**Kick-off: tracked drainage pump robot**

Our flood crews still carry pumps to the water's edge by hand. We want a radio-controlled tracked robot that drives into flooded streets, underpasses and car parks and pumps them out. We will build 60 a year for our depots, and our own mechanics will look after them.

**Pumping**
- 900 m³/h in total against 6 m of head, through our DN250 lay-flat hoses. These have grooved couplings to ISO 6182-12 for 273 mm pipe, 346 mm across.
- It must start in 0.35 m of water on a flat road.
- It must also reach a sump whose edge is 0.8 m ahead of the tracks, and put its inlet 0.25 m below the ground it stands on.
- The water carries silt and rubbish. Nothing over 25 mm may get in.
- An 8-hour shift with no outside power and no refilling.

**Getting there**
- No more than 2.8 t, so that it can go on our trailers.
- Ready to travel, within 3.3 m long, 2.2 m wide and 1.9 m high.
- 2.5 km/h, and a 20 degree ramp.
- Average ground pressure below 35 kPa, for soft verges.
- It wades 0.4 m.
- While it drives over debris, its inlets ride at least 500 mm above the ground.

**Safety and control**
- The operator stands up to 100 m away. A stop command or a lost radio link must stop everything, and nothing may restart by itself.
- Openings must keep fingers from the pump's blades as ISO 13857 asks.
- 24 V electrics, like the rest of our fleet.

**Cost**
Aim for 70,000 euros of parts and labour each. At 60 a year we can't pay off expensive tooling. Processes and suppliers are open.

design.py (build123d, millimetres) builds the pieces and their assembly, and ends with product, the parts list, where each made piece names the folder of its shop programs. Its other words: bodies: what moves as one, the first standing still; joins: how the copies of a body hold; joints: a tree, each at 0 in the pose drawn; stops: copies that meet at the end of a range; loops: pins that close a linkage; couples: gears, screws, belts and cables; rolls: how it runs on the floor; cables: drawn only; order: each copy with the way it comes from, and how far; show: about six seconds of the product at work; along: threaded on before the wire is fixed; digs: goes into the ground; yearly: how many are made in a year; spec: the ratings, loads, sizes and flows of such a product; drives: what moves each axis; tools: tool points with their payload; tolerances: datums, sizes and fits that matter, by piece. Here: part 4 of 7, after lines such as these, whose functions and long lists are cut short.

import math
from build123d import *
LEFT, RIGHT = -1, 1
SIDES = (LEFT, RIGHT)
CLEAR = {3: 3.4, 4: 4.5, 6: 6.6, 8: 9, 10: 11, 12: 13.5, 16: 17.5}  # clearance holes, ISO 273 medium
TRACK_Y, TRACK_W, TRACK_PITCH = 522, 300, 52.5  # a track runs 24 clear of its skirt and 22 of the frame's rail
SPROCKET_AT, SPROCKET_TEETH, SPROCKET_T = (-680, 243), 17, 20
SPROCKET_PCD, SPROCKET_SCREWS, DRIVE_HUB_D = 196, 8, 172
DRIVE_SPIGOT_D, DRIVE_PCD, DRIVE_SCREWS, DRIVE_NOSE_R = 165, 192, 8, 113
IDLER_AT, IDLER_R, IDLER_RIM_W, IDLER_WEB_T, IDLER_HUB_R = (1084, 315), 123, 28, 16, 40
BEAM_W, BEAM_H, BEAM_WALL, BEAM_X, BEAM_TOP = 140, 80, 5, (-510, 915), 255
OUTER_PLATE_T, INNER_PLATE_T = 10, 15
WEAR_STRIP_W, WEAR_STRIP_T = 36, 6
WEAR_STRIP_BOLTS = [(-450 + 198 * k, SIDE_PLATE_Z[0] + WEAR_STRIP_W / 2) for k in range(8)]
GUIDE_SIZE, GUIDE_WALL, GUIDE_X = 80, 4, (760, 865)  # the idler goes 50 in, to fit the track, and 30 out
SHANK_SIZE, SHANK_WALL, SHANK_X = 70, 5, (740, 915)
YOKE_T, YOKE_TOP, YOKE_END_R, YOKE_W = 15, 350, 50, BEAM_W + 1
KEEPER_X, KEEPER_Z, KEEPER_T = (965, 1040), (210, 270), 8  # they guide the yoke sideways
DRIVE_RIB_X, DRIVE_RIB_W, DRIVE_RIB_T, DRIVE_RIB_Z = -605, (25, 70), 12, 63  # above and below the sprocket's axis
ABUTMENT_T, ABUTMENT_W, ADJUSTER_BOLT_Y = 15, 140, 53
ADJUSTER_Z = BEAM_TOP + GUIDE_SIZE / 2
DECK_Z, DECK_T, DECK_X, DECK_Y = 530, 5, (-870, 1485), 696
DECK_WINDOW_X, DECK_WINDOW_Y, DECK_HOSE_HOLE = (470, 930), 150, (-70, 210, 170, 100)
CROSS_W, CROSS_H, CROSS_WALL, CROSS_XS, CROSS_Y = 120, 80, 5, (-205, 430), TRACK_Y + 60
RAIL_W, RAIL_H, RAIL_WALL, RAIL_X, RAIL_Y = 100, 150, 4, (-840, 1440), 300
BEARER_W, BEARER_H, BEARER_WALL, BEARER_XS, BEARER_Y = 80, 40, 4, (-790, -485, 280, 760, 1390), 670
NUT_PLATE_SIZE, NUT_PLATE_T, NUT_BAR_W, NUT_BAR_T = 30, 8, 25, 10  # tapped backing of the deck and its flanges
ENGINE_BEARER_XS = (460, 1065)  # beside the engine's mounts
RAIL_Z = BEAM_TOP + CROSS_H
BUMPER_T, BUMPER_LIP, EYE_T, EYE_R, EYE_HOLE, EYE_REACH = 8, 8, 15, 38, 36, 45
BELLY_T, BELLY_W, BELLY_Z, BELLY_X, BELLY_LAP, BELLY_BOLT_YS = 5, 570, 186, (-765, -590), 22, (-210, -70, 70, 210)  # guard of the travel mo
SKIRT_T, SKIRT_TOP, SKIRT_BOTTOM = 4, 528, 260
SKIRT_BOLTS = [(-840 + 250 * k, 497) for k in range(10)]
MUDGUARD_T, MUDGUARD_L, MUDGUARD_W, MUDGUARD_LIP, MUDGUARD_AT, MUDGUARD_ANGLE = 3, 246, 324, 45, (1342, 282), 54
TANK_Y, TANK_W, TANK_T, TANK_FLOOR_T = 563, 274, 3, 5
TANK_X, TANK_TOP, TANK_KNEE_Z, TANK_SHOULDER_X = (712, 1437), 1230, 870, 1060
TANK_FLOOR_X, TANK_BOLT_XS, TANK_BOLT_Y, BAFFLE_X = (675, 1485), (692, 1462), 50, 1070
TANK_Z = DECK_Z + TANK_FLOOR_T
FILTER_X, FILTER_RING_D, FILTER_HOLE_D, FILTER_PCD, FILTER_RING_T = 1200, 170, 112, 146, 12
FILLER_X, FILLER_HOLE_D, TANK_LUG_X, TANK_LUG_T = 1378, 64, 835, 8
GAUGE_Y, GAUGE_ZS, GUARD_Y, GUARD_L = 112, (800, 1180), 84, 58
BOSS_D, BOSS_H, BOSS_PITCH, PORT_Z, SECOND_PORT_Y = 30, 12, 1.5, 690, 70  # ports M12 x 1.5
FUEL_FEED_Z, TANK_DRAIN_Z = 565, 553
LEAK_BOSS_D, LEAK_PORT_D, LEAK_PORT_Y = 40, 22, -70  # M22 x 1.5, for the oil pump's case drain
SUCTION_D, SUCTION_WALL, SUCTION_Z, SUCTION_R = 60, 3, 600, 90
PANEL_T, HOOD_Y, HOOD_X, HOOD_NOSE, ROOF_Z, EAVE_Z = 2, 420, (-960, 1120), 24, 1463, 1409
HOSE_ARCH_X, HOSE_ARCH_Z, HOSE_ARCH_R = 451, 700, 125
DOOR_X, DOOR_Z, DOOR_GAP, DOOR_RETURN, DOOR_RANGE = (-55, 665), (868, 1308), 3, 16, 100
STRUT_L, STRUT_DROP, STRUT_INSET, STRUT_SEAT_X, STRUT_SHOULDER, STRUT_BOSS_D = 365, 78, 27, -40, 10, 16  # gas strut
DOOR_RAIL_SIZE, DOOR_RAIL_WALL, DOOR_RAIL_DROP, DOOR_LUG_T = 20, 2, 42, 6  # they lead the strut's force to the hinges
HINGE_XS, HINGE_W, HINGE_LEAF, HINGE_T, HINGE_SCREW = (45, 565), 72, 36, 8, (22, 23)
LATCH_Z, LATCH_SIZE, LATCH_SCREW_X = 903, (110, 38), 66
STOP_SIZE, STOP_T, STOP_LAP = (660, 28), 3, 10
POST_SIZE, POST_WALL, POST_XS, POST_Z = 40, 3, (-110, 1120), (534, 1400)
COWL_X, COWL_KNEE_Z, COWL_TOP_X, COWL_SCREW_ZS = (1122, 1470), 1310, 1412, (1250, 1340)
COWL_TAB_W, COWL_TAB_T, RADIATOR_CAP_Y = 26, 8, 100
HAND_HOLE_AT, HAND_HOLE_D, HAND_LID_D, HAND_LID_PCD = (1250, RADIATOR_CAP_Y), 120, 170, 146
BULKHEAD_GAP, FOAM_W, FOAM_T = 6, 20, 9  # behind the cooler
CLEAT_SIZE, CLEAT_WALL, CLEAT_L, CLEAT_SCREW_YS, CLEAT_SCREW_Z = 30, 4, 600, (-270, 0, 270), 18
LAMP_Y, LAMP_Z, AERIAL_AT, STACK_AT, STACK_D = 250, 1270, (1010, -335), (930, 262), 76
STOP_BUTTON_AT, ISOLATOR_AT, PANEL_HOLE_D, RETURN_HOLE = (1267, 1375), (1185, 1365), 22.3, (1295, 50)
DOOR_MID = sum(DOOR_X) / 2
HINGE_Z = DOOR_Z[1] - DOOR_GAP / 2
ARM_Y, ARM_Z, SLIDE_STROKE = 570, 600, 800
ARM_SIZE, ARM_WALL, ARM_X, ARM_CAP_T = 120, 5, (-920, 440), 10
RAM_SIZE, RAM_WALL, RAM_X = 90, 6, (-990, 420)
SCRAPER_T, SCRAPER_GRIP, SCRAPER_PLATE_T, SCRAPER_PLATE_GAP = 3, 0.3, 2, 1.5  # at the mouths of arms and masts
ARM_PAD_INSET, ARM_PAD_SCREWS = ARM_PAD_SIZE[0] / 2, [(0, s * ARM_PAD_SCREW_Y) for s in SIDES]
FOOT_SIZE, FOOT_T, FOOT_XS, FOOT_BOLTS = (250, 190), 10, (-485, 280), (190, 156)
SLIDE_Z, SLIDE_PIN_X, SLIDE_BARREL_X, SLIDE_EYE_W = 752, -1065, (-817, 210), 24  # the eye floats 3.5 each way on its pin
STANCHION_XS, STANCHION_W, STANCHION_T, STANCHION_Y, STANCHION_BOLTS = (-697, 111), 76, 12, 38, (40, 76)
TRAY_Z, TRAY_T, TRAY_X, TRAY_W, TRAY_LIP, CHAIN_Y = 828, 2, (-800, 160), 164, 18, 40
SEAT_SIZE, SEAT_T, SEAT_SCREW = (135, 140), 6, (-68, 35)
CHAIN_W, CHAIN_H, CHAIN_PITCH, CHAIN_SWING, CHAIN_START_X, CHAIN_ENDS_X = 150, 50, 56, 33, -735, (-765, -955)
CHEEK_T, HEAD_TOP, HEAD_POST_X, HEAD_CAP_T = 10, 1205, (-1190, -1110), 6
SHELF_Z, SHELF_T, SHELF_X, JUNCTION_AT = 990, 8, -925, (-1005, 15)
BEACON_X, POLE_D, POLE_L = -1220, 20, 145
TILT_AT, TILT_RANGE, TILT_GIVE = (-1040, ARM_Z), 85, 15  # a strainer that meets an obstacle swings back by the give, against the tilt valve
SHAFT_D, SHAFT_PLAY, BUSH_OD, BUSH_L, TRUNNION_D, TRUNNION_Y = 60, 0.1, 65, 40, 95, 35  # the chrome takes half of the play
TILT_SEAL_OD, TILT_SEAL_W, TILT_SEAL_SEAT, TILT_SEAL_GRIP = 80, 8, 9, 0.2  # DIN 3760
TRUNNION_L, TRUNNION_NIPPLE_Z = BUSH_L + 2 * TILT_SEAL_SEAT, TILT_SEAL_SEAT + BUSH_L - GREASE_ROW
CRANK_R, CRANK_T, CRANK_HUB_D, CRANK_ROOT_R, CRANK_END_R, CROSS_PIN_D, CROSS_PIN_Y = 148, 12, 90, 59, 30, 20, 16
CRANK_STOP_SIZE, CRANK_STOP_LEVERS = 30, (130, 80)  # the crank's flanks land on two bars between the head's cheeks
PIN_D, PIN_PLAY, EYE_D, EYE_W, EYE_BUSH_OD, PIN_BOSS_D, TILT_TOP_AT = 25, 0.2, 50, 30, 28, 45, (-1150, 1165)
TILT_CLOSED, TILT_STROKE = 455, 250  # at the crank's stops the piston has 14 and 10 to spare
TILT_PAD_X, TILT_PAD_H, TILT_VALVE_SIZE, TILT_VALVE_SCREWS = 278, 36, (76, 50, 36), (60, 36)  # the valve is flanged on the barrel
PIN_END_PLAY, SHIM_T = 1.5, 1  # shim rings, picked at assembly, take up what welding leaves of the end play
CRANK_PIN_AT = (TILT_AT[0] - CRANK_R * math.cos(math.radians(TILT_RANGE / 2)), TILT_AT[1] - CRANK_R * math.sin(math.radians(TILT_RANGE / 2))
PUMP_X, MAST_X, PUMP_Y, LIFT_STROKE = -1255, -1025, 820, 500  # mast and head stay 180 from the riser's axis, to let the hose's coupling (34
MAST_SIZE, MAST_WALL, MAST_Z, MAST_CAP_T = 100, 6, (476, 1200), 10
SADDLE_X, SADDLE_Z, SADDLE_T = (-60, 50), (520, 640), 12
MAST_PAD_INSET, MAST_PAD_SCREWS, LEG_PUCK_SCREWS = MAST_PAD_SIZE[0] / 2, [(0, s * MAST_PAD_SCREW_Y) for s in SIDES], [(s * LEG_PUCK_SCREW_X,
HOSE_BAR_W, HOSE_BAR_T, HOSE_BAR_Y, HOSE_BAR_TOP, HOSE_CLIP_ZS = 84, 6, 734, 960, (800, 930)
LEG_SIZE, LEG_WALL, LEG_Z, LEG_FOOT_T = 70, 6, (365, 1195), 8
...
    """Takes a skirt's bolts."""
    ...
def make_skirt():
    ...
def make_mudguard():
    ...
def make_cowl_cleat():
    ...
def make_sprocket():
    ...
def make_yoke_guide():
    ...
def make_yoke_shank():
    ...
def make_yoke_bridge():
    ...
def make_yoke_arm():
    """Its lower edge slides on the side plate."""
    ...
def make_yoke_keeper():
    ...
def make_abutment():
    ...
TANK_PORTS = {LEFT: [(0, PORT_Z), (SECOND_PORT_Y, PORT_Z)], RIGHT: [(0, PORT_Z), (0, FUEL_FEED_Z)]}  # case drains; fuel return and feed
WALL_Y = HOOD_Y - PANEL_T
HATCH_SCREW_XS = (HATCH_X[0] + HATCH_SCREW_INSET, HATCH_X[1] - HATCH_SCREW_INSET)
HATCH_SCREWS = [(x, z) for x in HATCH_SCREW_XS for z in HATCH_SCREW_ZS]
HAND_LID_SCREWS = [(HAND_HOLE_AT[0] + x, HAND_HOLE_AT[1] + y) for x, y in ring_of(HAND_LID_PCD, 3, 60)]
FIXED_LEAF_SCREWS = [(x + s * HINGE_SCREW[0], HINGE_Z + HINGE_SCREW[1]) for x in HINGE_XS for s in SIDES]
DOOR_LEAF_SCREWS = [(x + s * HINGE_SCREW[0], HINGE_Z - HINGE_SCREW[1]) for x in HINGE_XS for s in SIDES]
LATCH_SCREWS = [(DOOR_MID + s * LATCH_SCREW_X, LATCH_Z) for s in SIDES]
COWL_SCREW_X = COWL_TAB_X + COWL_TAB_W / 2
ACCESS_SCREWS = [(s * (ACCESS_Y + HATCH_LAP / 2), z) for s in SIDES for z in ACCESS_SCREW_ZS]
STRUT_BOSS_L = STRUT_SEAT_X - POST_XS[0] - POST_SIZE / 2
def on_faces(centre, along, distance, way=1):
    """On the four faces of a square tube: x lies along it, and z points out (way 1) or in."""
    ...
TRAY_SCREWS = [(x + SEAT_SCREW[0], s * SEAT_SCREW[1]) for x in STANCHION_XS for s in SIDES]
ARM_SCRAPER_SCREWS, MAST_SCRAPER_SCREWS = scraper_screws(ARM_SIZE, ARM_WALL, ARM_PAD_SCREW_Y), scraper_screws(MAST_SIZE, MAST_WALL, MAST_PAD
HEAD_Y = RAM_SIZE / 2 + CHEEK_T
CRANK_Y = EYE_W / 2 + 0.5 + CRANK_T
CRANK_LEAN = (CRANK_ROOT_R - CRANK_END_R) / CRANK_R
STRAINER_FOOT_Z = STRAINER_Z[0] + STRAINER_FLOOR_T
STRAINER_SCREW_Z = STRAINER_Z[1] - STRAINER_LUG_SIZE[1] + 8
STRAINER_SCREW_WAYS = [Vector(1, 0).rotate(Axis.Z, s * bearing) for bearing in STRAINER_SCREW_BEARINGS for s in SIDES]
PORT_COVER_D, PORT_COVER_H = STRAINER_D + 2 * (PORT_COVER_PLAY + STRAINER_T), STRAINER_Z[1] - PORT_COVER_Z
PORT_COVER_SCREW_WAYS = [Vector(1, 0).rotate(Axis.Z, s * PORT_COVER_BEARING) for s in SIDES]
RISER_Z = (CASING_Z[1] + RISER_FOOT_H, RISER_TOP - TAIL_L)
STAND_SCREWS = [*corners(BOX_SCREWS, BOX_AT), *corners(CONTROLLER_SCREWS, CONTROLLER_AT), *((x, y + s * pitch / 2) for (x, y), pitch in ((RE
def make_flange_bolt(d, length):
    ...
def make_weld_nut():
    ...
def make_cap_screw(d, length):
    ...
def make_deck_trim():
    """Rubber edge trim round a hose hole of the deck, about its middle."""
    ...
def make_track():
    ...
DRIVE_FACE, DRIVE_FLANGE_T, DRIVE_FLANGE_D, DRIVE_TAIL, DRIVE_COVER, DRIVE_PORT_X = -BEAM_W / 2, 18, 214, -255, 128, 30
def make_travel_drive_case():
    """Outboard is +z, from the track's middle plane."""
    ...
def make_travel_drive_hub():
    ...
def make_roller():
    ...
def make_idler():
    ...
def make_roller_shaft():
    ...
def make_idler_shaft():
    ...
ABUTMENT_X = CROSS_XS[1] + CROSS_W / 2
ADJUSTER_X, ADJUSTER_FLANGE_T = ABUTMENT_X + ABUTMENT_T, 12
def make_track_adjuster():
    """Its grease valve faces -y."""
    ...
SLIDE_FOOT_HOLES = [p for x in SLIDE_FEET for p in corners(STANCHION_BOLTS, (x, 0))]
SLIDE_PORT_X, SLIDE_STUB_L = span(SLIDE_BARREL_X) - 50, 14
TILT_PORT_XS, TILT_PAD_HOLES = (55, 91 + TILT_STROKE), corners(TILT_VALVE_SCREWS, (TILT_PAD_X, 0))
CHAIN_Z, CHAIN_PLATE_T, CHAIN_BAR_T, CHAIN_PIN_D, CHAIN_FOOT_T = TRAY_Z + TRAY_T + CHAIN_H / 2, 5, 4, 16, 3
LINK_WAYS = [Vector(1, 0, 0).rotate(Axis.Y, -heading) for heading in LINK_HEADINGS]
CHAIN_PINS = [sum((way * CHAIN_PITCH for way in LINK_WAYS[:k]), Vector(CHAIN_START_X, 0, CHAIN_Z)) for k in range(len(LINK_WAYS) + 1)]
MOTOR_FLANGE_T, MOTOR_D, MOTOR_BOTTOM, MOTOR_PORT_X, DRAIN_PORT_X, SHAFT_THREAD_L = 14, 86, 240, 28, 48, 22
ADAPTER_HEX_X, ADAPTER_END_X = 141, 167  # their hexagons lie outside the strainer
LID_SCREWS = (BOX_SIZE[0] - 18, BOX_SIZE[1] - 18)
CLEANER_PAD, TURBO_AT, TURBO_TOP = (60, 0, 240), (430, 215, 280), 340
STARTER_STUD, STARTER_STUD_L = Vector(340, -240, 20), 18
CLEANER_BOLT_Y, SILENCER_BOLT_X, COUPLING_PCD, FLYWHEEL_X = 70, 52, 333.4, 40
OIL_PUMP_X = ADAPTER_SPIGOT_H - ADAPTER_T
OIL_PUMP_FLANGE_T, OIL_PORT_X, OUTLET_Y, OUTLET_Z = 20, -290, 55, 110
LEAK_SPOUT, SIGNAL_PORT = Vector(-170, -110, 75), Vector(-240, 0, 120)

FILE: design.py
def make_silencer():
    (x, y, _), z, (stack_x, stack_y) = TURBO_AT, STACK_Z[0] - CRANK_Z - 90, (STACK_AT[0] - ENGINE_X, STACK_AT[1])
    with BuildPart() as silencer:
        block((x - 68, x + 68), (y - 38, y + 38), (TURBO_TOP, TURBO_TOP + 10))
        round_bar(66, (x, y, TURBO_TOP), (x, y, z))
        round_bar(140, (x - 110, stack_y - 20, z + 4), (stack_x + 70, stack_y - 20, z + 4))
        round_bar(STACK_D + 10, (stack_x, stack_y, z), (stack_x, stack_y, z + 90))
        for s in SIDES:
            round_bar(CLEAR[10], (x + s * SILENCER_BOLT_X, y, TURBO_TOP), (x + s * SILENCER_BOLT_X, y, TURBO_TOP + 10), SUB)
    return silencer.part


def make_storm_collar():
    """Clamped on the stack over the roof's upstand, with room for the engine's sway."""
    r, rim = STACK_D / 2, STORM_COLLAR_D / 2
    with BuildPart() as collar:
        revolve(half_section([(rim - 1, 0), (rim, 0), (rim, 16), (r + 2, 32), (r + 2, 44), (r, 44), (r, 31.5), (rim - 1, 15)]), Axis.Z)
        block((r + 1, r + 12), (-8, 8), (34, 44))  # the band's lock
    return collar.part


def make_rain_cap():
    """Clamp ring and fork, about the middle of the stack's mouth."""
    (x, z), r = FLAP_PIVOT, STACK_D / 2
    with BuildPart() as cap:
        revolve(half_section([(r, -28), (r + 2, -28), (r + 2, -6), (r, -6)]), Axis.Z)
        block((r + 1, r + 14), (-5, 5), (-26, -8))  # the ring's lock
        for s in SIDES:
            block((x, -r - 1), (s * 2.2, s * 4.2), (-28, -6))
            block((x - 6, x + 6), (s * 2.2, s * 4.2), (-28, z))
            round_bar(12, (x, s * 2.2, z), (x, s * 4.2, z))
        round_bar(5, (x, -4.2, z), (x, 4.2, z))
    return cap.part


def make_rain_flap():
    """The exhaust lifts it, and it falls shut when the engine stops."""
    x, z = FLAP_PIVOT
    with BuildPart() as flap:
        Cylinder(STACK_D / 2 + 5, 1.5, align=LOW)
        with BuildSketch(Plane.XZ):
            Polygon((10, 1), (0, z + 5), (x - 42, z + 5), (x - 42, z - 5), (x + 12, z - 5), (x + 14, 1), align=None)  # the tail is its counterweight
            holes(5.2, [FLAP_PIVOT])
        extrude(amount=2, both=True)
    return flap.part


def make_engine_mount():
    """Its rubber lies captive in a steel cup."""
    with BuildPart() as mount:
        revolve(half_section([(0, -25), (6, -25), (6, 0), (42, 0), (42, MOUNT_H - 14), (36, MOUNT_H - 8), (30, MOUNT_H - 8), (30, MOUNT_H - 4), (37.5, MOUNT_H - 4), (37.5, MOUNT_H),
                              (6, MOUNT_H), (6, MOUNT_H + 30), (0, MOUNT_H + 30)]), Axis.Z)
    return mount.part


COOLER_FOOT_T, COOLER_SPOUT_Y, SHROUD_BORE = 6, 320, 520  # 17 clear of the fan, which its mounts let stray 9


def make_cooler():
    """Radiator and oil cooler side by side, with the fan's shroud at -x."""
    (t, w), low = COOLER_HALF, DECK_Z + 60
    with BuildPart() as cooler:
        block((-t + 6, t - 6), (-w, w), (low, COOLER_TOP - 70))
        for z in ((low - 20, low + 50), (COOLER_TOP - 70, COOLER_TOP)):
            block((-t, t), (-w, w), z)
        with Locations((t - 6, 0, FAN_Z - 10)), GridLocations(0, 30, 1, 22):
            Box(6, 6, 600)  # tubes
        round_bar(50, (0, RADIATOR_CAP_Y, COOLER_TOP), (0, RADIATOR_CAP_Y, COOLER_TOP + 25))
        spout = FILTER_X - COOLER_X  # oil outlet
        round_bar(42, (0, -250, RETURN_HOLE[0]), (spout, -250, RETURN_HOLE[0]))
        round_bar(48, (spout, -226, RETURN_HOLE[0]), (spout, -COOLER_SPOUT_Y, RETURN_HOLE[0]))
        round_bar(SHROUD_BORE + 15, (-110, 0, FAN_Z), (-t + 6, 0, FAN_Z))
        round_bar(SHROUD_BORE, (-110, 0, FAN_Z), (-t + 6, 0, FAN_Z), SUB)
        block((t - 6, t), (-w, w), (DECK_Z, low))  # sill
        for s in SIDES:
            block((-t, t), (s * (w - FOAM_W), s * w), (low, COOLER_TOP))  # side frame
            y = s * COOLER_BOLTS[1] / 2
            block((-COOLER_BOLTS[0] / 2 - 16, COOLER_BOLTS[0] / 2 + 16), (y - 30, y + 30), (DECK_Z, DECK_Z + COOLER_FOOT_T))
            block((-t + 6, t - 6), (y - 30, y + 30), (DECK_Z, low))
        for x, y in corners(COOLER_BOLTS):
            round_bar(CLEAR[10], (x, y, DECK_Z), (x, y, DECK_Z + COOLER_FOOT_T), SUB)
    return cooler.part


VALVE_HALF, VALVE_TOP, VALVE_FOOT_T, VALVE_PORT_Y = (60, 52), SECTION_ZS[-1] + 90, 10, 24


def make_valve_bank():
    """Sections from below: travel, slide, lift, tilt, pump. Ports face +x, the solenoid heads -x."""
    t, w = VALVE_HALF
    with BuildPart() as bank:
        with BuildSketch(Plane.XY.offset(DECK_Z)):
            RectangleRounded(VALVE_BOLTS[0] + 26, VALVE_BOLTS[1] + 26, 8)
            holes(CLEAR[8], corners(VALVE_BOLTS))
        extrude(amount=VALVE_FOOT_T)
        block((3 - t, t - 3), (3 - w, w - 3), (DECK_Z, VALVE_TOP))
        for z in SECTION_ZS:
            block((-t, t), (-w, w), (z - 28, z + 28))
            block((-t - 110, -t), (-30, 30), (z - 24, z + 24))
            block((-t - 135, -t - 110), (-10, 10), (z - 9, z + 9))
            for s in SIDES:
                round_bar(38, (t, s * VALVE_PORT_Y, z), (t + 22, s * VALVE_PORT_Y, z))
        for x in (-26, 26):
            round_bar(42, (x, 0, VALVE_TOP), (x, 0, VALVE_TOP + 22))
    return bank.part


# Where the copies stand: those of the left side first

X, Y, Z = Vector(1, 0, 0), Vector(0, 1, 0), Vector(0, 0, 1)
ACROSS = Rot(0, 0, 90)


def both(places):
    """The places that a function gives for each side."""
    return [place for s in SIDES for place in places(s)]


def on_track(s, at, out=0, way=1):
    """At (x, z) of a track unit, out from its middle plane; z points outboard (way 1) or inboard."""
    return aim((at[0], s * (TRACK_Y + out), at[1]), Y * s * way, X)


def on_arm(s, at, out=0, way=1):
    return aim((at[0], s * (ARM_Y + out), at[1]), Y * s * way, X)


def on_wall(s, at, out=0, way=1):
    """At (x, z) of the hood's side, out from its inner face; y points up."""
    return aim((at[0], s * (WALL_Y + out), at[1]), Y * s * way, X * -s * way)


def on_pump(s, z=0):
    return Pos(PUMP_X, s * PUMP_Y, z)


def on_rotor(s, z=0):
    """On a pump's axis, with x toward its oil ports."""
    return on_pump(s, z) * Rot(0, 0, s * PORT_ANGLE)


def on_ports(s, x):
    """In line with a motor's two oil ports, with z outward and y up."""
    return [on_rotor(s) * aim((x, j * s * PORT_Y, MOTOR_PORT_Z), X, Y) for j in (1, -1)]


def on_drain(s, x):
    return on_rotor(s) * aim((x, 0, DRAIN_PORT_Z), X, Y)


def round_strainer(s, radius):
    """At the screws of the strainer and then of its port cover; radius is worked out from the sheet's outer one."""
    return [on_rotor(s, STRAINER_SCREW_Z) * aim(way * radius(d / 2), way, Z.cross(way)) for d, ways in ((STRAINER_D, STRAINER_SCREW_WAYS), (PORT_COVER_D, PORT_COVER_SCREW_WAYS)) for way in ways]


def on_mast(s, z=0):
    return Pos(MAST_X, s * PUMP_Y, z)


def turned_over(s):
    """Turns a flat piece of the left side over for the right."""
    return Rot(0 if s == LEFT else 180, 0, 0)


def on_deck(points, rise=0):
    return [Pos(x, y, DECK_Z + rise) for x, y in points]


def under_deck(points):
    return [aim((x, y, DECK_Z - DECK_T), -Z) for x, y in points]


def wheel_bolts(s, axles, outer, inner):
    """Into both ends of each shaft, from these distances to the track's middle plane."""
    return [on_track(s, at, out, way) for out, way in ((outer, 1), (-inner, -1)) for at in axles]


def behind_tank(s, out=0):
    return aim((TANK_X[1] + out, s * TANK_Y, TANK_DRAIN_Z), X)


def round_mast(s, z, distance, way=1, points=((0, 0),)):
    return [face * Pos(*p) for face in on_faces((MAST_X, s * PUMP_Y, z), Z, distance, way) for p in points]


def round_arm(s, x, distance, way=1, points=((0, 0),)):
    return [face * Pos(*p) for face in on_faces((x, s * ARM_Y, ARM_Z), X, distance, way) for p in points]


def on_arm_mouth(s, out=0):
    return aim((ARM_X[0] - out, s * ARM_Y, ARM_Z), -X, Y)


def on_mast_mouth(s, out=0):
    return aim((MAST_X, s * PUMP_Y, MAST_Z[0] - out), -Z, X)


def on_trunnions(s):
    """At their inner ends, the outboard one first, with x up."""
    return [aim((TILT_AT[0], s * (ARM_Y + j * TRUNNION_Y), TILT_AT[1]), Y * s * j, Z) for j in (1, -1)]


def tank_ports(s, out=0):
    return [aim((TANK_X[0] - out, s * TANK_Y + y, z), -X) for y, z in TANK_PORTS[s]]


ARM_FACES, MAST_FACES = (Y, -Y, Z, -Z), (Y, -Y, -X, X)
CRANK_WAY = (Vector(CRANK_PIN_AT[0], 0, CRANK_PIN_AT[1]) - (TILT_AT[0], 0, TILT_AT[1])).normalized()
TILT_WAY = (Vector(CRANK_PIN_AT[0], 0, CRANK_PIN_AT[1]) - (TILT_TOP_AT[0], 0, TILT_TOP_AT[1])).normalized()
CROSS_PIN_WAY = Y.cross(CRANK_WAY)
TILT_OUT = math.dist(CRANK_PIN_AT, TILT_TOP_AT) - TILT_CLOSED
PINS_IN_HEAD = (TILT_TOP_AT, (SLIDE_PIN_X, SLIDE_Z))
ENGINE = Pos(ENGINE_X, 0, CRANK_Z)
STAND_TOP = STAND_Z + STAND_T
RELAY_BOX = Pos(*BOX_AT, STAND_TOP)
STOP_BUTTONS = [*(on_wall(s, STOP_BUTTON_AT, PANEL_T) for s in SIDES), aim((HOOD_X[0], 0, LAMP_Z), -X, Y)]

# The doors' gas struts, as (distance from the middle, z): each is at its full length when the door is open, and holds it shut past centre
DOOR_AXIS = Vector(HOOD_Y + HINGE_T, HINGE_Z)
STRUT_TOP = Vector(WALL_Y - DOOR_RAIL_SIZE / 2, HINGE_Z - STRUT_DROP)
STRUT_OPEN = DOOR_AXIS + (STRUT_TOP - DOOR_AXIS).rotate(Axis.Z, DOOR_RANGE)
STRUT_FOOT = Vector(WALL_Y - STRUT_INSET, STRUT_OPEN.Y - math.sqrt(STRUT_L**2 - (STRUT_OPEN.X - WALL_Y + STRUT_INSET) ** 2))


def strut_end(s, end, x=STRUT_SEAT_X + STRUT_SHOULDER / 2):
    return Vector(x, s * end.X, end.Y)


def strut_way(s):
    return (strut_end(s, STRUT_FOOT) - strut_end(s, STRUT_TOP)).normalized()


def chain_pin(s, k):
    return CHAIN_PINS[k] + Y * s * (ARM_Y - CHAIN_Y)


def on_crank(s, out=0):
    return aim((TILT_AT[0], s * ARM_Y + out, TILT_AT[1]), Y, CRANK_WAY)


def tilt_cylinder(s, out=0):
    return aim(Vector(TILT_TOP_AT[0], s * ARM_Y, TILT_TOP_AT[1]) + TILT_WAY * out, TILT_WAY.cross(Y), TILT_WAY)


def tilt_eyes(s):
    return [tilt_cylinder(s), tilt_cylinder(s, TILT_CLOSED + TILT_OUT)]


def crank_stops(s):
    """Against the crank's leading flank at each end of the tilt."""
    flank = math.degrees(math.acos(CRANK_LEAN))
    return [on_crank(s) * Rot(0, 0, tilt + j * flank) * Pos(CRANK_ROOT_R + CRANK_STOP_SIZE / 2, -j * lever) for j, tilt, lever in zip(SIDES, (-TILT_GIVE, TILT_RANGE), CRANK_STOP_LEVERS)]


def slide_cylinder(s):
    return aim((SLIDE_BARREL_X[1], s * ARM_Y, SLIDE_Z), Z * s, -X)


def lift_cylinder(s):
    return aim((MAST_X, s * PUMP_Y, MAST_TOP), X * s, -Z)


PLACES = {
    # Frame
    "Track beam": both(lambda s: [Pos(BEAM_X[0], s * TRACK_Y, BEAM_TOP - BEAM_H / 2)]),
    "Outer side plate": both(lambda s: [Pos(0, s * (TRACK_Y + (BEAM_W + OUTER_PLATE_T) / 2), 0)]),
    "Inner side plate": both(lambda s: [Pos(0, s * (TRACK_Y - (BEAM_W + INNER_PLATE_T) / 2), 0)]),
    "Drive rib": both(lambda s: [Pos(0, s * (TRACK_Y - BEAM_W / 2 - INNER_PLATE_T), SPROCKET_AT[1] + j * DRIVE_RIB_Z) * turned_over(s) for j in SIDES]),
    "Yoke guide": both(lambda s: [Pos(GUIDE_X[0], s * TRACK_Y, ADJUSTER_Z)]),
    "Yoke keeper": both(lambda s: [Pos(0, s * (TRACK_Y + j * (BEAM_W - KEEPER_T) / 2), 0) for j in (1, -1)]),
    "Abutment": both(lambda s: [Pos(ABUTMENT_X, s * TRACK_Y, ADJUSTER_Z)]),
    "Cross beam": [Pos(x, -CROSS_Y, BEAM_TOP + CROSS_H / 2) * ACROSS for x in CROSS_XS],
    "Frame rail": both(lambda s: [Pos(RAIL_X[0], s * RAIL_Y, RAIL_Z + RAIL_H / 2)]),
    "Bumper": [Pos(x + j * BUMPER_T / 2, 0, RAIL_Z + RAIL_H / 2) for x, j in zip(RAIL_X, SIDES)],
    "Tow eye": [Pos(x + j * BUMPER_T, s * RAIL_Y, RAIL_Z + RAIL_H / 2) * Rot(0, 0, 90 - 90 * j) for x, j in zip(RAIL_X, SIDES) for s in SIDES],
    "Deck bearer": [Pos(x, -BEARER_Y, RAIL_Z + RAIL_H + BEARER_H / 2) * ACROSS for x in BEARER_XS],
    "Engine bearer": [Pos(x, -RAIL_Y - RAIL_W / 2, RAIL_Z + RAIL_H + BEARER_H / 2) * ACROSS for x in ENGINE_BEARER_XS],
    "Deck": [Pos()],
    "Nut plate": under_deck(BACKED_BOLTS),
    "Nut bar": both(lambda s: [Pos(0, s * (DECK_Y - DECK_T - NUT_BAR_T / 2), SKIRT_BOLTS[0][1])]),
    "Deck trim": both(lambda s: [Pos(DECK_HOSE_HOLE[0], s * DECK_HOSE_HOLE[1], DECK_Z - DECK_T / 2)]),
    "Cleat nut": [aim((COWL_X[1] - PANEL_T - CLEAT_WALL, y, DECK_Z + CLEAT_SCREW_Z), -X, Y) for y in CLEAT_SCREW_YS],
    "Cowl cleat": [Pos(COWL_X[1] - PANEL_T, 0, DECK_Z) * Rot(0, 0, 180)],
    "Skirt": both(lambda s: [Pos(0, s * (DECK_Y + SKIRT_T / 2), 0)]),
    "Mudguard": both(lambda s: [Pos(MUDGUARD_AT[0], s * (DECK_Y - MUDGUARD_W / 2), MUDGUARD_AT[1]) * Rot(0, -MUDGUARD_ANGLE, 0)]),
    "Skirt bolt": both(lambda s: [aim((x, s * (DECK_Y + SKIRT_T), z), Y * s) for x, z in SKIRT_BOLTS]),
    "Wear strip": both(lambda s: [Pos(0, s * (TRACK_Y + BEAM_W / 2 + OUTER_PLATE_T + WEAR_STRIP_T / 2), 0)]),
    "Wear strip bolt": both(lambda s: [on_track(s, at, BEAM_W / 2 + OUTER_PLATE_T + WEAR_STRIP_T) for at in WEAR_STRIP_BOLTS]),
    "Belly nut plate": [Pos(BELLY_BOLT_X, y, BELLY_REAR_Z) for y in BELLY_BOLT_YS],
    "Belly guard": [Pos()],
    "Belly bolt": [*(aim((BELLY_FRONT_X - BELLY_T, y, BELLY_BOLT_Z), -X) for y in BELLY_BOLT_YS), *(aim((BELLY_BOLT_X, y, BELLY_REAR_Z - BELLY_T), -Z) for y in BELLY_BOLT_YS)],
    # Running gear
    "Track": both(lambda s: [Pos(0, s * TRACK_Y, 0)]),
    "Travel drive case": both(lambda s: [on_track(s, SPROCKET_AT)]),
    "Drive screw": both(lambda s: [on_track(s, SPROCKET_AT, DRIVE_FACE - INNER_PLATE_T, -1) * Pos(*p) for p in ring_of(DRIVE_PCD, DRIVE_SCREWS, 22.5)]),
    "Travel drive hub": both(lambda s: [on_track(s, SPROCKET_AT) * Rot(0, 0, -s * math.degrees(TOP_RUN_ANGLE))]),
    "Sprocket": both(lambda s: [on_track(s, SPROCKET_AT) * Rot(0, 0, -s * math.degrees(TOP_RUN_ANGLE))]),
    "Sprocket screw": both(lambda s: [on_track(s, SPROCKET_AT, SPROCKET_T / 2) * Rot(0, 0, -s * math.degrees(TOP_RUN_ANGLE)) * Pos(*p) for p in ring_of(SPROCKET_PCD, SPROCKET_SCREWS)]),
    "Roller": both(lambda s: [on_track(s, at) for at in AXLES_AT[:-1]]),
    "Roller shaft": both(lambda s: [on_track(s, at) for at in AXLES_AT[:-1]]),
    "Roller bolt": both(lambda s: wheel_bolts(s, AXLES_AT[:-1], BEAM_W / 2 + OUTER_PLATE_T, BEAM_W / 2 + INNER_PLATE_T)),
    "Idler": both(lambda s: [on_track(s, IDLER_AT)]),
    "Idler shaft": both(lambda s: [on_track(s, IDLER_AT)]),
    "Idler bolt": both(lambda s: wheel_bolts(s, [IDLER_AT], YOKE_W / 2 + OUTER_PLATE_T, YOKE_W / 2 + OUTER_PLATE_T)),
    "Yoke shank": both(lambda s: [Pos(SHANK_X[0], s * TRACK_Y, ADJUSTER_Z)]),
    "Yoke bridge": both(lambda s: [Pos(SHANK_X[1], s * TRACK_Y, 0)]),
    "Yoke arm": both(lambda s: [Pos(0, s * (TRACK_Y + j * (YOKE_W + OUTER_PLATE_T) / 2), 0) for j in (1, -1)]),
    "Track adjuster": both(lambda s: [Pos(ADJUSTER_X, s * TRACK_Y, ADJUSTER_Z) * turned_over(s)]),
    "Adjuster bolt": both(lambda s: [aim((ADJUSTER_X + ADJUSTER_FLANGE_T, s * TRACK_Y + j * ADJUSTER_BOLT_Y, ADJUSTER_Z), X) for j in SIDES]),
    "Yoke bolt": both(lambda s: [aim((SHANK_X[1] + YOKE_T, s * TRACK_Y, ADJUSTER_Z), X)]),
    # Power unit
    "Engine mount": on_deck(MOUNTS),
    "Mount nut": under_deck(MOUNTS),
    "Engine nut": on_deck(MOUNTS, MOUNT_H + ENGINE_FOOT_T),
    "Diesel engine": [ENGINE],
    "Flywheel": [ENGINE],
    "Cooling fan": [aim((ENGINE_X + 850, 0, FAN_Z), X)],
    "Engine coupling": [ENGINE],
    "Coupling screw": [ENGINE * aim((FLYWHEEL_X - 10, y, z), -X) for y, z in ring_of(COUPLING_PCD, 8)],
    "Pump adapter": [ENGINE * aim((0, 0, 0), X, Y)],
    "Adapter screw": [ENGINE * aim((OIL_PUMP_X, y, z), -X) for y, z in ring_of(BELL_PCD, BELL_SCREWS, 15)],
    "Oil pump case": [ENGINE],
    "Oil pump shaft": [ENGINE],
    "Oil pump screw": [ENGINE * aim((OIL_PUMP_X - OIL_PUMP_FLANGE_T, y, z), -X) for y, z in corners((OIL_PUMP_SQUARE, OIL_PUMP_SQUARE))],
    "Shuttle valve": [ENGINE * aim(SIGNAL_PORT, -X, Y)],
    "Air cleaner": [ENGINE],
    "Intake elbow": [ENGINE],
    "Cleaner bolt": [ENGINE * Pos(CLEANER_PAD[0], s * CLEANER_BOLT_Y, CLEANER_PAD[2] + 8) for s in SIDES],
    "Silencer": [ENGINE],
    "Silencer bolt": [ENGINE * Pos(TURBO_AT[0] + s * SILENCER_BOLT_X, TURBO_AT[1], TURBO_TOP + 10) for s in SIDES],
    "Exhaust stack": [Pos(*STACK_AT, STACK_Z[0])],
    "Storm collar": [Pos(*STACK_AT, STORM_COLLAR_Z)],
    "Rain cap": [Pos(*STACK_AT, STACK_Z[1])],
    "Rain flap": [Pos(*STACK_AT, STACK_Z[1])],
    "Cooler": [Pos(COOLER_X, 0, 0)],
    "Cooler bolt": on_deck(COOLER_FEET, COOLER_FOOT_T),
    "Cooler nut": under_deck(COOLER_FEET),
    "Valve bank": both(lambda s: [Pos(VALVE_X, s * VALVE_Y, 0)]),
    "Valve bolt": on_deck(VALVE_FEET, VALVE_FOOT_T),
    # Electrics
    "Battery tray": [Pos(BATTERY_X, 0, DECK_Z)],
    "Battery": both(lambda s: [Pos(BATTERY_X, s * BATTERY_SIZE[1] / 2, DECK_Z + STRAP_T)]),
    "Main fuse": [Pos(BATTERY_X + BATTERY_POST[0], -BATTERY_SIZE[1] / 2, DECK_Z + STRAP_T + BATTERY_SIZE[2])],
    "Supply fuse": [ENGINE * aim(STARTER_STUD, -Y, X)],
    "Battery pad": [Pos(BATTERY_X, 0, DECK_Z + STRAP_T + BATTERY_SIZE[2])],
    "Battery strap": [Pos(BATTERY_X, 0, DECK_Z + STRAP_T)],
    "Battery bolt": on_deck(BATTERY_BOLTS, 2 * STRAP_T),
    "Electrics stand": [Pos()],
    "Stand bolt": on_deck(STAND_BOLTS, STAND_T),
    "Stand screw": [aim((x, y, STAND_Z), -Z) for x, y in STAND_SCREWS],
    "Relay box": [RELAY_BOX],
    "Relay board": [RELAY_BOX * Pos(0, 0, BOARD_RISE)],
    "Board screw": [RELAY_BOX * Pos(x, y, BOARD_RISE + BOARD_T) for x, y in corners(BOARD_HOLES)],
    "Cable gland": [RELAY_BOX * aim((BOX_SIZE[0] / 2, y, GLAND_Z), X) for y in GLAND_YS],
    "Relay box lid": [RELAY_BOX * Pos(0, 0, BOX_SIZE[2])],
    "Lid screw": [RELAY_BOX * Pos(x, y, BOX_SIZE[2] + LID_T) for x, y in corners(LID_SCREWS)],
    "Controller": [Pos(*CONTROLLER_AT, STAND_TOP)],
    "Radio receiver": [Pos(*RECEIVER_AT, STAND_TOP)],
    "Slope sensor": [Pos(*SENSOR_AT, STAND_TOP)],
    # Tanks
    "Tank floor": both(lambda s: [Pos(0, s * TANK_Y, DECK_Z)]),
    "Oil tank shell": [Pos(0, -TANK_Y, 0)],
    "Fuel tank shell": [Pos(0, TANK_Y, 0)],
    "Tank side": both(lambda s: [Pos(0, s * (TANK_Y + j * (TANK_W - TANK_T) / 2), 0) for j in (1, -1)]),
    "Tank baffle": both(lambda s: [Pos(BAFFLE_X, s * TANK_Y, TANK_Z)]),
    "Tank lug": both(lambda s: [Pos(TANK_LUG_X, s * TANK_Y, TANK_KNEE_Z + (TANK_LUG_X - TANK_X[0]) * (TANK_TOP - TANK_KNEE_Z) / (TANK_SHOULDER_X - TANK_X[0]))]),
    "Gauge guard": both(lambda s: [Pos(TANK_X[1], s * (TANK_Y + GUARD_Y), (TANK_Z + TANK_TOP) / 2) * turned_over(-s)]),
    "Gauge boss": both(lambda s: [aim((TANK_X[1], s * (TANK_Y + GAUGE_Y), z), X) for z in GAUGE_ZS]),
    "Level gauge": both(lambda s: [Pos(TANK_X[1] + BOSS_H, s * (TANK_Y + GAUGE_Y), 0)]),
    "Gauge bolt": both(lambda s: [aim((TANK_X[1] + BOSS_H + 20, s * (TANK_Y + GAUGE_Y), z), X) for z in GAUGE_ZS]),
    "Drain boss": both(lambda s: [behind_tank(s)]),
    "Drain plug": both(lambda s: [behind_tank(s, BOSS_H)]),
    "Port boss": both(tank_ports),
    "Hose nipple": both(lambda s: tank_ports(s, BOSS_H)),
    "Leak oil boss": [aim((TANK_X[0], LEAK_PORT_Y - TANK_Y, PORT_Z), -X)],
    "Leak oil nipple": [aim((TANK_X[0] - BOSS_H, LEAK_PORT_Y - TANK_Y, PORT_Z), -X)],
    "Filler neck": both(lambda s: [Pos(FILLER_X, s * TANK_Y, TANK_TOP)]),
    "Filler cap": both(lambda s: [Pos(FILLER_X, s * TANK_Y, TANK_TOP)]),
    "Suction pipe": [Pos(0, 0, SUCTION_Z)],
    "Suction socket": [aim((TANK_X[0], -TANK_Y, SUCTION_Z), -X)],
    "Filter ring": [Pos(FILTER_X, -TANK_Y, TANK_TOP)],
    "Return filter": [Pos(FILTER_X, -TANK_Y, TANK_TOP + FILTER_RING_T)],
    "Filter screw": [Pos(FILTER_X + x, y - TANK_Y, TANK_TOP + FILTER_RING_T + 10) for x, y in ring_of(FILTER_PCD, 4, 45)],
    "Tank bolt": on_deck(TANK_BOLTS, TANK_FLOOR_T),
    "Tank nut": under_deck(TANK_BOLTS),
    # Hood and cowl
    "Left hood side": [Pos()],
    "Right hood side": [Pos()],
    "Hood roof": [Pos()],
    "Roof upstand": [Pos(*STACK_AT, ROOF_Z + PANEL_T)],
    "Hood front": [Pos()],
    "Panel nut": [aim((HOOD_X[0] + PANEL_T, y, z), X) for y, z in ACCESS_SCREWS],
    "Inlet panel": [Pos(HOOD_X[0] - PANEL_T, 0, 0)],
    "Panel screw, thread lock": [aim((HOOD_X[0] - PANEL_T, y, z), -X) for y, z in ACCESS_SCREWS],
    "Hood post": both(lambda s: [Pos(x, s * (WALL_Y - POST_SIZE / 2), POST_Z[0]) * Rot(0, -90, 0) for x in POST_XS]),
    "Cowl tab": both(lambda s: [Pos(0, s * (WALL_Y - COWL_TAB_T / 2), 0)]),
    "Arch trim": both(lambda s: [Pos(HOSE_ARCH_X, s * (HOOD_Y - PANEL_T / 2), HOSE_ARCH_Z)]),
    "Hood tie": [Pos(x, POST_SIZE - WALL_Y, POST_Z[1] - POST_SIZE / 2 - 5) * ACROSS for x in POST_XS],
    "Hood bolt": on_deck(HOOD_BOLTS, PANEL_T),
    "Hatch": both(lambda s: [Pos(0, s * (WALL_Y + PANEL_T / 2), 0)]),
    "Hatch rail": both(lambda s: [Pos(x, s * (WALL_Y - STOP_T / 2), 0) for x in HATCH_SCREW_XS]),
    "Hatch screw": both(lambda s: [on_wall(s, at, PANEL_T) for at in HATCH_SCREWS]),
    "Hatch nut": both(lambda s: [on_wall(s, at, -STOP_T, -1) for at in HATCH_SCREWS]),
    "Door stop": both(lambda s: [Pos(DOOR_MID, s * (WALL_Y - STOP_T / 2), DOOR_Z[0] + STOP_LAP - STOP_SIZE[1] / 2)]),
    "Door": both(lambda s: [Pos(DOOR_MID, s * HOOD_Y, 0) * Rot(0, 0, 90 + 90 * s)]),
    "Door rail": both(lambda s: [Pos(STRUT_SEAT_X, s * STRUT_TOP.X, HINGE_Z - DOOR_RAIL_DROP)]),
    "Door lug": both(lambda s: [Pos(strut_end(s, STRUT_TOP, STRUT_SEAT_X - DOOR_LUG_T / 2)) * Rot(0, 0, 90 - 90 * s)]),
    "Strut boss": both(lambda s: [aim(strut_end(s, STRUT_FOOT, STRUT_SEAT_X - STRUT_BOSS_L), X)]),
    "Gas strut tube": both(lambda s: [aim(strut_end(s, STRUT_TOP), X, strut_way(s))]),
    "Gas strut rod": both(lambda s: [aim(strut_end(s, STRUT_FOOT) - strut_way(s) * STRUT_L, X, strut_way(s))]),
    "Strut screw, thread lock": both(lambda s: [aim(strut_end(s, end, STRUT_SEAT_X), X) for end in (STRUT_TOP, STRUT_FOOT)]),
    "Hinge fixed leaf": both(lambda s: [on_wall(s, (x, HINGE_Z), PANEL_T) for x in HINGE_XS]),
    "Hinge door leaf": both(lambda s: [on_wall(s, (x, HINGE_Z), PANEL_T) for x in HINGE_XS]),
    "Hinge screw, thread lock": both(lambda s: [on_wall(s, at, 0, -1) for at in FIXED_LEAF_SCREWS]),
    "Door screw, thread lock": both(lambda s: [on_wall(s, at, 0, -1) for at in DOOR_LEAF_SCREWS]),
    "Latch case": both(lambda s: [on_wall(s, (DOOR_MID, LATCH_Z))]),
    "Latch handle": both(lambda s: [on_wall(s, (DOOR_MID, LATCH_Z))]),

    "Latch screw, thread lock": both(lambda s: [on_wall(s, at, PANEL_T) for at in LATCH_SCREWS]),
    "Work lamp": both(lambda s: [aim((HOOD_X[0], s * LAMP_Y, LAMP_Z), -X)]),
    "Lamp nut": both(lambda s: [aim((HOOD_X[0] + PANEL_T, s * LAMP_Y, LAMP_Z), X)]),
    "Aerial": [Pos(*AERIAL_AT, ROOF_Z + PANEL_T)],
    "Aerial nut": [aim((*AERIAL_AT, ROOF_Z), -Z)],
    "Left cowl side": [Pos()],
    "Right cowl side": [Pos()],
    "Cowl roof": [Pos(0, 0, ROOF_Z)],
    "Hand hole nut": [aim((x, y, ROOF_Z), -Z) for x, y in HAND_LID_SCREWS],
    "Hand hole lid": [Pos(*HAND_HOLE_AT, ROOF_Z + PANEL_T)],
    "Hand hole screw": [Pos(x, y, ROOF_Z + 2 * PANEL_T) for x, y in HAND_LID_SCREWS],
    "Cowl back": [Pos()],
    "Cowl bulkhead": [Pos(BULKHEAD_X, 0, 0)],
    "Bulkhead seal": [Pos(BULKHEAD_X, 0, 0)],
    "Cowl screw, thread lock": both(lambda s: [on_wall(s, (COWL_SCREW_X, z), PANEL_T) for z in COWL_SCREW_ZS]),
    "Cleat screw, thread lock": [aim((COWL_X[1], y, DECK_Z + CLEAT_SCREW_Z), X) for y in CLEAT_SCREW_YS],
    "Emergency stop button": STOP_BUTTONS,
    "Emergency stop contacts": STOP_BUTTONS,
    "Isolator key": [on_wall(LEFT, ISOLATOR_AT, PANEL_T)],
    "Isolator switch": [on_wall(LEFT, ISOLATOR_AT, PANEL_T)],
    # Fixed arms
    "Arm tube": both(lambda s: [Pos(ARM_X[0], s * ARM_Y, ARM_Z)]),
    "Arm foot": both(lambda s: [Pos(x, s * ARM_Y, DECK_Z) for x in FOOT_XS]),
    "Arm cap": both(lambda s: [Pos(ARM_X[1], s * ARM_Y, ARM_Z)]),
    "Arm bolt": on_deck(ARM_BOLTS, FOOT_T),
    "Arm nut": under_deck(ARM_BOLTS),
    "Stanchion": both(lambda s: [Pos(x, s * (ARM_Y - STANCHION_Y - STANCHION_T / 2), 0) for x in STANCHION_XS]),
    "Tray seat": both(lambda s: [Pos(x, s * (ARM_Y - CHAIN_Y), TRAY_Z - SEAT_T) for x in STANCHION_XS]),
    "Chain tray": both(lambda s: [Pos(0, s * (ARM_Y - CHAIN_Y), TRAY_Z)]),
    "Fixed chain bracket": both(lambda s: [Pos(chain_pin(s, 0))]),
    "Drag chain link": both(lambda s: [aim(chain_pin(s, k), way.cross(Y), way) for k, way in enumerate(LINK_WAYS)]),
    "Moving chain bracket": both(lambda s: [Pos(chain_pin(s, -1))]),
    "Tray screw, thread lock": both(lambda s: [Pos(x, s * (ARM_Y - CHAIN_Y) + y, TRAY_Z + TRAY_T + (CHAIN_FOOT_T if x == CHAIN_ENDS_X[0] else 0)) for x, y in TRAY_SCREWS]),
    "Chain screw, thread lock": both(lambda s: [Pos(CHAIN_ENDS_X[1], s * (ARM_Y - CHAIN_Y) + j * SEAT_SCREW[1], SHELF_Z + SHELF_T + CHAIN_FOOT_T) for j in SIDES]),
    "Slide cylinder barrel": both(lambda s: [slide_cylinder(s)]),
    "Slide cylinder rod": both(lambda s: [slide_cylinder(s)]),
    "Cylinder bolt": both(lambda s: [slide_cylinder(s) * aim((x, STANCHION_Y + STANCHION_T, z), Y) for x, z in SLIDE_FOOT_HOLES]),
    "Cylinder hose end": both(lambda s: [aim((SLIDE_BARREL_X[1] + SLIDE_STUB_L, s * ARM_Y, SLIDE_Z), X)]),
    "Arm wear pad": both(lambda s: round_arm(s, ARM_X[0] + ARM_PAD_INSET, ARM_SIZE / 2 - ARM_WALL, -1)),
    "Arm pad insert": both(lambda s: round_arm(s, ARM_X[0] + ARM_PAD_INSET, ARM_SIZE / 2 - ARM_WALL, points=ARM_PAD_SCREWS)),
    "Arm pad screw, thread lock": both(lambda s: round_arm(s, ARM_X[0] + ARM_PAD_INSET, ARM_SIZE / 2, points=ARM_PAD_SCREWS)),
    "Arm scraper": both(lambda s: [on_arm_mouth(s)]),
    "Arm scraper plate": both(lambda s: [on_arm_mouth(s, SCRAPER_T)]),
    "Arm scraper screw": both(lambda s: [on_arm_mouth(s, SCRAPER_T + SCRAPER_PLATE_T) * Pos(*p) for p in ARM_SCRAPER_SCREWS]),
    # Sliding arms
    "Sliding tube": both(lambda s: [Pos(RAM_X[0], s * ARM_Y, ARM_Z)]),
    "Arm puck": both(lambda s: round_arm(s, RAM_X[1] - ARM_PAD_INSET, RAM_SIZE / 2)),
    "Puck screw, thread lock": both(lambda s: round_arm(s, RAM_X[1] - ARM_PAD_INSET, RAM_SIZE / 2, points=ARM_PAD_SCREWS)),
    "Head cheek": both(lambda s: [Pos(0, s * (ARM_Y + j * (HEAD_Y - CHEEK_T / 2)), 0) for j in (1, -1)]),
    "Trunnion": both(on_trunnions),
    "Tilt bush": both(lambda s: [place * Pos(0, 0, TILT_SEAL_SEAT) for place in on_trunnions(s)]),
    "Tilt seal": both(lambda s: [place * aim((0, 0, TRUNNION_L / 2 + j * BUSH_L / 2), Z * j) for place in on_trunnions(s) for j in (1, -1)]),
    "Trunnion nipple": both(lambda s: [place * aim((TRUNNION_D / 2, 0, TRUNNION_NIPPLE_Z), X) for place in on_trunnions(s)]),
    "Crank stop": both(crank_stops),
    "Pin boss": both(lambda s: [on_arm(s, at, j * RAM_SIZE / 2, -j) for j in (1, -1) for at in PINS_IN_HEAD]),
    "Head pin": both(lambda s: [on_arm(s, at, -HEAD_Y) for at in PINS_IN_HEAD]),
    "Head shim": both(lambda s: [on_arm(s, at, HEAD_Y + PIN_END_PLAY - SHIM_T) for at in PINS_IN_HEAD]),
    "Head circlip": both(lambda s: [on_arm(s, at, HEAD_Y + PIN_END_PLAY + 0.05) for at in PINS_IN_HEAD]),
    "Head cap": both(lambda s: [Pos(0, s * ARM_Y, HEAD_TOP + HEAD_CAP_T / 2) * turned_over(s)]),
    "Chain shelf": both(lambda s: [Pos(0, s * ARM_Y, SHELF_Z + SHELF_T / 2) * turned_over(s)]),
    "Beacon pole": both(lambda s: [Pos(BEACON_X, s * ARM_Y, HEAD_TOP + HEAD_CAP_T)]),
    "Beacon": both(lambda s: [Pos(BEACON_X, s * ARM_Y, HEAD_TOP + HEAD_CAP_T + POLE_L)]),
    "Junction block": both(lambda s: [Pos(JUNCTION_AT[0], s * ARM_Y, SHELF_Z)]),
    "Junction screw": both(lambda s: [Pos(JUNCTION_AT[0], s * ARM_Y + j * JUNCTION_AT[1], SHELF_Z + SHELF_T) for j in SIDES]),
    "Tilt valve": both(lambda s: [tilt_cylinder(s) * Pos(TILT_PAD_X, 0, TILT_PAD_H)]),
    "Tilt valve screw": both(lambda s: [tilt_cylinder(s) * Pos(*p, TILT_PAD_H + TILT_VALVE_SIZE[2]) for p in TILT_PAD_HOLES]),
    "Tilt cylinder barrel": both(lambda s: [tilt_cylinder(s)]),
    "Tilt cylinder rod": both(lambda s: [tilt_cylinder(s, TILT_OUT)]),
    "Eye bush": both(lambda s: [place * aim((0, -EYE_W / 2, 0), Y, -Z) for place in tilt_eyes(s)]),
    "Eye nipple": both(lambda s: [place * aim((0, 0, -EYE_D / 2), -Z) for place in tilt_eyes(s)]),
    # Masts
    "Crank hub": both(lambda s: [on_crank(s, 0.5 - TRUNNION_Y)]),
    "Crank arm": both(lambda s: [on_crank(s, j * (CRANK_Y - CRANK_T / 2)) for j in SIDES]),
    "Crank pin": both(lambda s: [on_arm(s, CRANK_PIN_AT, CRANK_Y, -1)]),
    "Crank shim": both(lambda s: [on_arm(s, CRANK_PIN_AT, SHIM_T - CRANK_Y - PIN_END_PLAY, -1)]),
    "Crank circlip": both(lambda s: [on_arm(s, CRANK_PIN_AT, -CRANK_Y - PIN_END_PLAY - 0.05, -1)]),
    "Cross pin": both(lambda s: [aim(Vector(TILT_AT[0], s * ARM_Y + j * CROSS_PIN_Y, TILT_AT[1]) - CROSS_PIN_WAY * CRANK_HUB_D / 2, CROSS_PIN_WAY, CRANK_WAY) for j in SIDES]),
    "Tilt shaft": both(lambda s: [aim((TILT_AT[0], s * (PUMP_Y - MAST_SIZE / 2), TILT_AT[1]), Y * -s, CRANK_WAY)]),
    "Mast saddle": both(lambda s: [Pos(MAST_X, s * (PUMP_Y - (MAST_SIZE + SADDLE_T) / 2), 0)]),
    "Hose bar": both(lambda s: [Pos(TILT_AT[0], s * HOSE_BAR_Y, TILT_AT[1])]),
    "Mast tube": both(lambda s: [on_mast(s)]),
    "Mast cap": both(lambda s: [on_mast(s, MAST_Z[1])]),
    "Mast wear pad": both(lambda s: round_mast(s, MAST_Z[0] + MAST_PAD_INSET, MAST_SIZE / 2 - MAST_WALL, -1)),
    "Mast pad insert": both(lambda s: round_mast(s, MAST_Z[0] + MAST_PAD_INSET, MAST_SIZE / 2 - MAST_WALL, points=MAST_PAD_SCREWS)),
    "Mast pad screw, thread lock": both(lambda s: round_mast(s, MAST_Z[0] + MAST_PAD_INSET, MAST_SIZE / 2, points=MAST_PAD_SCREWS)),
    "Mast scraper": both(lambda s: [on_mast_mouth(s)]),
    "Mast scraper plate": both(lambda s: [on_mast_mouth(s, SCRAPER_T)]),
    "Mast scraper screw": both(lambda s: [on_mast_mouth(s, SCRAPER_T + SCRAPER_PLATE_T) * Pos(*p) for p in MAST_SCRAPER_SCREWS]),
    "Lift cylinder barrel": both(lambda s: [lift_cylinder(s)]),
    "Lift cylinder rod": both(lambda s: [lift_cylinder(s)]),
    "Lift cylinder screw": both(lambda s: [on_mast(s, MAST_TOP + LIFT_FLANGE_T) * Pos(*p) for p in corners(LIFT_SCREWS)]),
    "Lift valve": both(lambda s: [on_mast(s, MAST_TOP + LIFT_FLANGE_T)]),
    "Lift valve screw": both(lambda s: [on_mast(s, MAST_TOP + LIFT_FLANGE_T + 10) * Pos(0, j * VALVE_SCREW_Y) for j in SIDES]),
    # Legs and pumps
    "Leg tube": both(lambda s: [on_mast(s)]),
    "Leg foot": both(lambda s: [on_mast(s, LEG_Z[0] - LEG_FOOT_T)]),
    "Leg puck": both(lambda s: round_mast(s, LEG_Z[1] - MAST_PAD_INSET, LEG_SIZE / 2)),
    "Leg puck screw, thread lock": both(lambda s: round_mast(s, LEG_Z[1] - MAST_PAD_INSET, LEG_SIZE / 2, points=LEG_PUCK_SCREWS)),
    "Leg pin": both(lambda s: [on_mast(s, LIFT_PIN_Z) * aim(Y * s * LEG_SIZE / 2, Y * -s)]),
    "Leg circlip": both(lambda s: [on_mast(s, LIFT_PIN_Z) * aim(Y * -s * (LEG_SIZE / 2 + PIN_END_PLAY + 0.05), Y * -s)]),
    "Pump seat": both(lambda s: [on_pump(s, STRAINER_Z[1])]),
    "Strainer lug": both(lambda s: round_strainer(s, lambda r: math.sqrt((r - STRAINER_T) ** 2 - (STRAINER_LUG_SIZE[0] / 2) ** 2))),
    "Strainer shell": both(lambda s: [on_rotor(s, STRAINER_FOOT_Z)]),
    "Strainer floor": both(lambda s: [on_rotor(s, STRAINER_Z[0]) * Rot(0, 0, -s * SOLE_TURN)]),
    "Strainer foot": both(lambda s: [on_rotor(s, STRAINER_Z[0]) * Rot(0, 0, -s * SOLE_TURN) * Pos(SOLE_R, 0)]),
    "Port cover": both(lambda s: [on_rotor(s, PORT_COVER_Z)]),
    "Strainer screw": both(lambda s: round_strainer(s, lambda r: r)),
    "Bearing bracket": both(lambda s: [on_rotor(s)]),
    "Wear ring": both(lambda s: [on_pump(s, WEAR_RING_Z[0])]),
    "Pump casing": both(lambda s: [on_pump(s)]),
    "Casing screw": both(lambda s: [on_pump(s) * aim((x, y, STRAINER_Z[1]), -Z) for x, y in ring_of(PUMP_PCD, PUMP_SCREWS)]),
    "Test coupling": both(lambda s: [on_pump(s, TEST_POINT_Z) * aim((-CASING_D / 2, 0, 0), -X)]),
    "Pump motor case": both(lambda s: [on_rotor(s)]),
    "Pump motor shaft": both(lambda s: [on_rotor(s)]),
    "Motor screw": both(lambda s: [on_rotor(s) * aim((x, y, MOTOR_Z - MOTOR_FLANGE_T), -Z) for x, y in ring_of(MOTOR_PCD, 4, 45)]),
    "Port adapter": both(lambda s: on_ports(s, MOTOR_PORT_X)),
    "Drain adapter": both(lambda s: [on_drain(s, DRAIN_PORT_X)]),
    "Hose elbow": both(lambda s: on_ports(s, ADAPTER_END_X)),
    "Drain elbow": both(lambda s: [on_drain(s, ADAPTER_END_X)]),
    "Motor O-ring": both(lambda s: [on_pump(s, MOTOR_Z + RING_GROOVE[1] / 2)]),
    "Casing O-ring": both(lambda s: [on_pump(s, CASING_Z[0] + RING_GROOVE[1] / 2)]),
    "Outlet O-ring": both(lambda s: [on_pump(s, CASING_Z[1] - OUTLET_REBATE[1] / 2)]),
    "Nose O-ring": both(lambda s: [on_pump(s, IMPELLER_Z[1] - RING_GROOVE[1] / 2)]),
    "Face seal seat": both(lambda s: [on_pump(s, SEAL_SEAT_Z[0])]),
    "Face seal head": both(lambda s: [on_pump(s, SEAL_SEAT_Z[1])]),
    "Impeller": both(lambda s: [on_rotor(s)]),
    "Impeller washer": both(lambda s: [on_pump(s, IMPELLER_Z[1])]),
    "Bonded seal": both(lambda s: [on_pump(s, IMPELLER_Z[1] + NOSE_T)]),
    "Impeller bolt": both(lambda s: [on_pump(s, IMPELLER_Z[1] + NOSE_T + BONDED_SEAL_T)]),
    "Riser foot": both(lambda s: [on_pump(s, CASING_Z[1])]),
    "Guide vane": both(lambda s: [on_pump(s) * Rot(0, 0, 360 * k / VANES) for k in range(VANES)]),
    "Tail cone": both(lambda s: [on_pump(s, CONE_Z[0])]),
    "Hub tube": both(lambda s: [on_pump(s, HUB_TUBE_Z)]),
    "Riser tube": both(lambda s: [on_pump(s, RISER_Z[0])]),
    "Riser hoop": both(lambda s: [on_pump(s, z) for z in HOOP_ZS]),
    "Hose tail": both(lambda s: [on_pump(s, RISER_Z[1])]),
    "Outlet grid": both(lambda s: [on_pump(s, RISER_Z[1] + TAIL_WAISTS[0][1])]),
    "Riser collar": both(lambda s: [on_pump(s, COLLAR_Z)]),
    "Guide shoe": both(lambda s: [on_mast(s, COLLAR_Z + COLLAR_T)]),
    "Front shoe": both(lambda s: [on_mast(s, COLLAR_Z + COLLAR_T)]),
    "Shoe washer": both(lambda s: [on_mast(s, COLLAR_Z + COLLAR_T + SHOE_T) * Pos(*p) for p in SHOE_SCREWS + FRONT_SHOE_SCREWS]),
    "Shoe screw": both(lambda s: [on_mast(s, COLLAR_Z + COLLAR_T + SHOE_T + WASHER_T) * Pos(*p) for p in SHOE_SCREWS + FRONT_SHOE_SCREWS]),
    "Band clamp": both(lambda s: [on_pump(s, CASING_Z[1]) * turned_over(j) for j in SIDES]),
}


def copies(name, part):
    return [place * part for place in PLACES[name]]


if __name__ == "__main__":
    assembly = Compound(children=[
        *copies("Track beam", make_track_beam()),  # Track beam
        *copies("Outer side plate", make_outer_side_plate()),  # Outer side plate
        *copies("Inner side plate", make_inner_side_plate()),  # Inner side plate
        *copies("Drive rib", make_drive_rib()),  # Drive rib
        *copies("Yoke guide", make_yoke_guide()),  # Yoke guide
        *copies("Yoke keeper", make_yoke_keeper()),  # Yoke keeper
        *copies("Abutment", make_abutment()),  # Abutment
        *copies("Cross beam", make_cross_beam()),  # Cross beam
        *copies("Frame rail", make_frame_rail()),  # Frame rail
        *copies("Bumper", make_bumper()),  # Bumper
        *copies("Tow eye", make_tow_eye()),  # Tow eye
        *copies("Deck bearer", make_deck_bearer()),  # Deck bearer
        *copies("Engine bearer", make_engine_bearer()),  # Engine bearer
        *copies("Deck", make_deck()),  # Deck
        *copies("Nut plate", make_nut_plate()),  # Nut plate
        *copies("Nut bar", make_nut_bar()),  # Nut bar
        *copies("Cowl cleat", make_cowl_cleat()),  # Cowl cleat
        *copies("Skirt", make_skirt()),  # Skirt
        *copies("Cleat nut", make_weld_nut()),  # Cleat nut
        *copies("Deck trim", make_deck_trim()),  # Deck trim
        *copies("Mudguard", make_mudguard()),  # Mudguard
        *copies("Skirt bolt", make_flange_bolt(10, 20)),  # Skirt bolt
        *copies("Wear strip", make_wear_strip()),  # Wear strip
        *copies("Wear strip bolt", make_flange_bolt(8, 16)),  # Wear strip bolt
        *copies("Belly nut plate", make_nut_plate()),  # Belly nut plate
        *copies("Belly guard", make_belly_guard()),  # Belly guard
        *copies("Belly bolt", make_flange_bolt(8, 12)),  # Belly bolt
        *copies("Track", make_track()),  # Track
        *copies("Travel drive case", make_travel_drive_case()),  # Travel drive case
        *copies("Drive screw", make_cap_screw(12, 30)),  # Drive screw
        *copies("Travel drive hub", make_travel_drive_hub()),  # Travel drive hub
        *copies("Sprocket", make_sprocket()),  # Sprocket
        *copies("Sprocket screw", make_cap_screw(10, 35)),  # Sprocket screw
        *copies("Roller", make_roller()),  # Roller
        *copies("Roller shaft", make_roller_shaft()),  # Roller shaft
        *copies("Roller bolt", make_flange_bolt(12, 30)),  # Roller bolt
        *copies("Idler", make_idler()),  # Idler
        *copies("Idler shaft", make_idler_shaft()),  # Idler shaft
        *copies("Idler bolt", make_flange_bolt(16, 35)),  # Idler bolt
        *copies("Yoke shank", make_yoke_shank()),  # Yoke shank
        *copies("Yoke bridge", make_yoke_bridge()),  # Yoke bridge
        *copies("Yoke arm", make_yoke_arm()),  # Yoke arm
        *copies("Track adjuster", make_track_adjuster()),  # Track adjuster
        *copies("Adjuster bolt", make_flange_bolt(12, 25)),  # Adjuster bolt
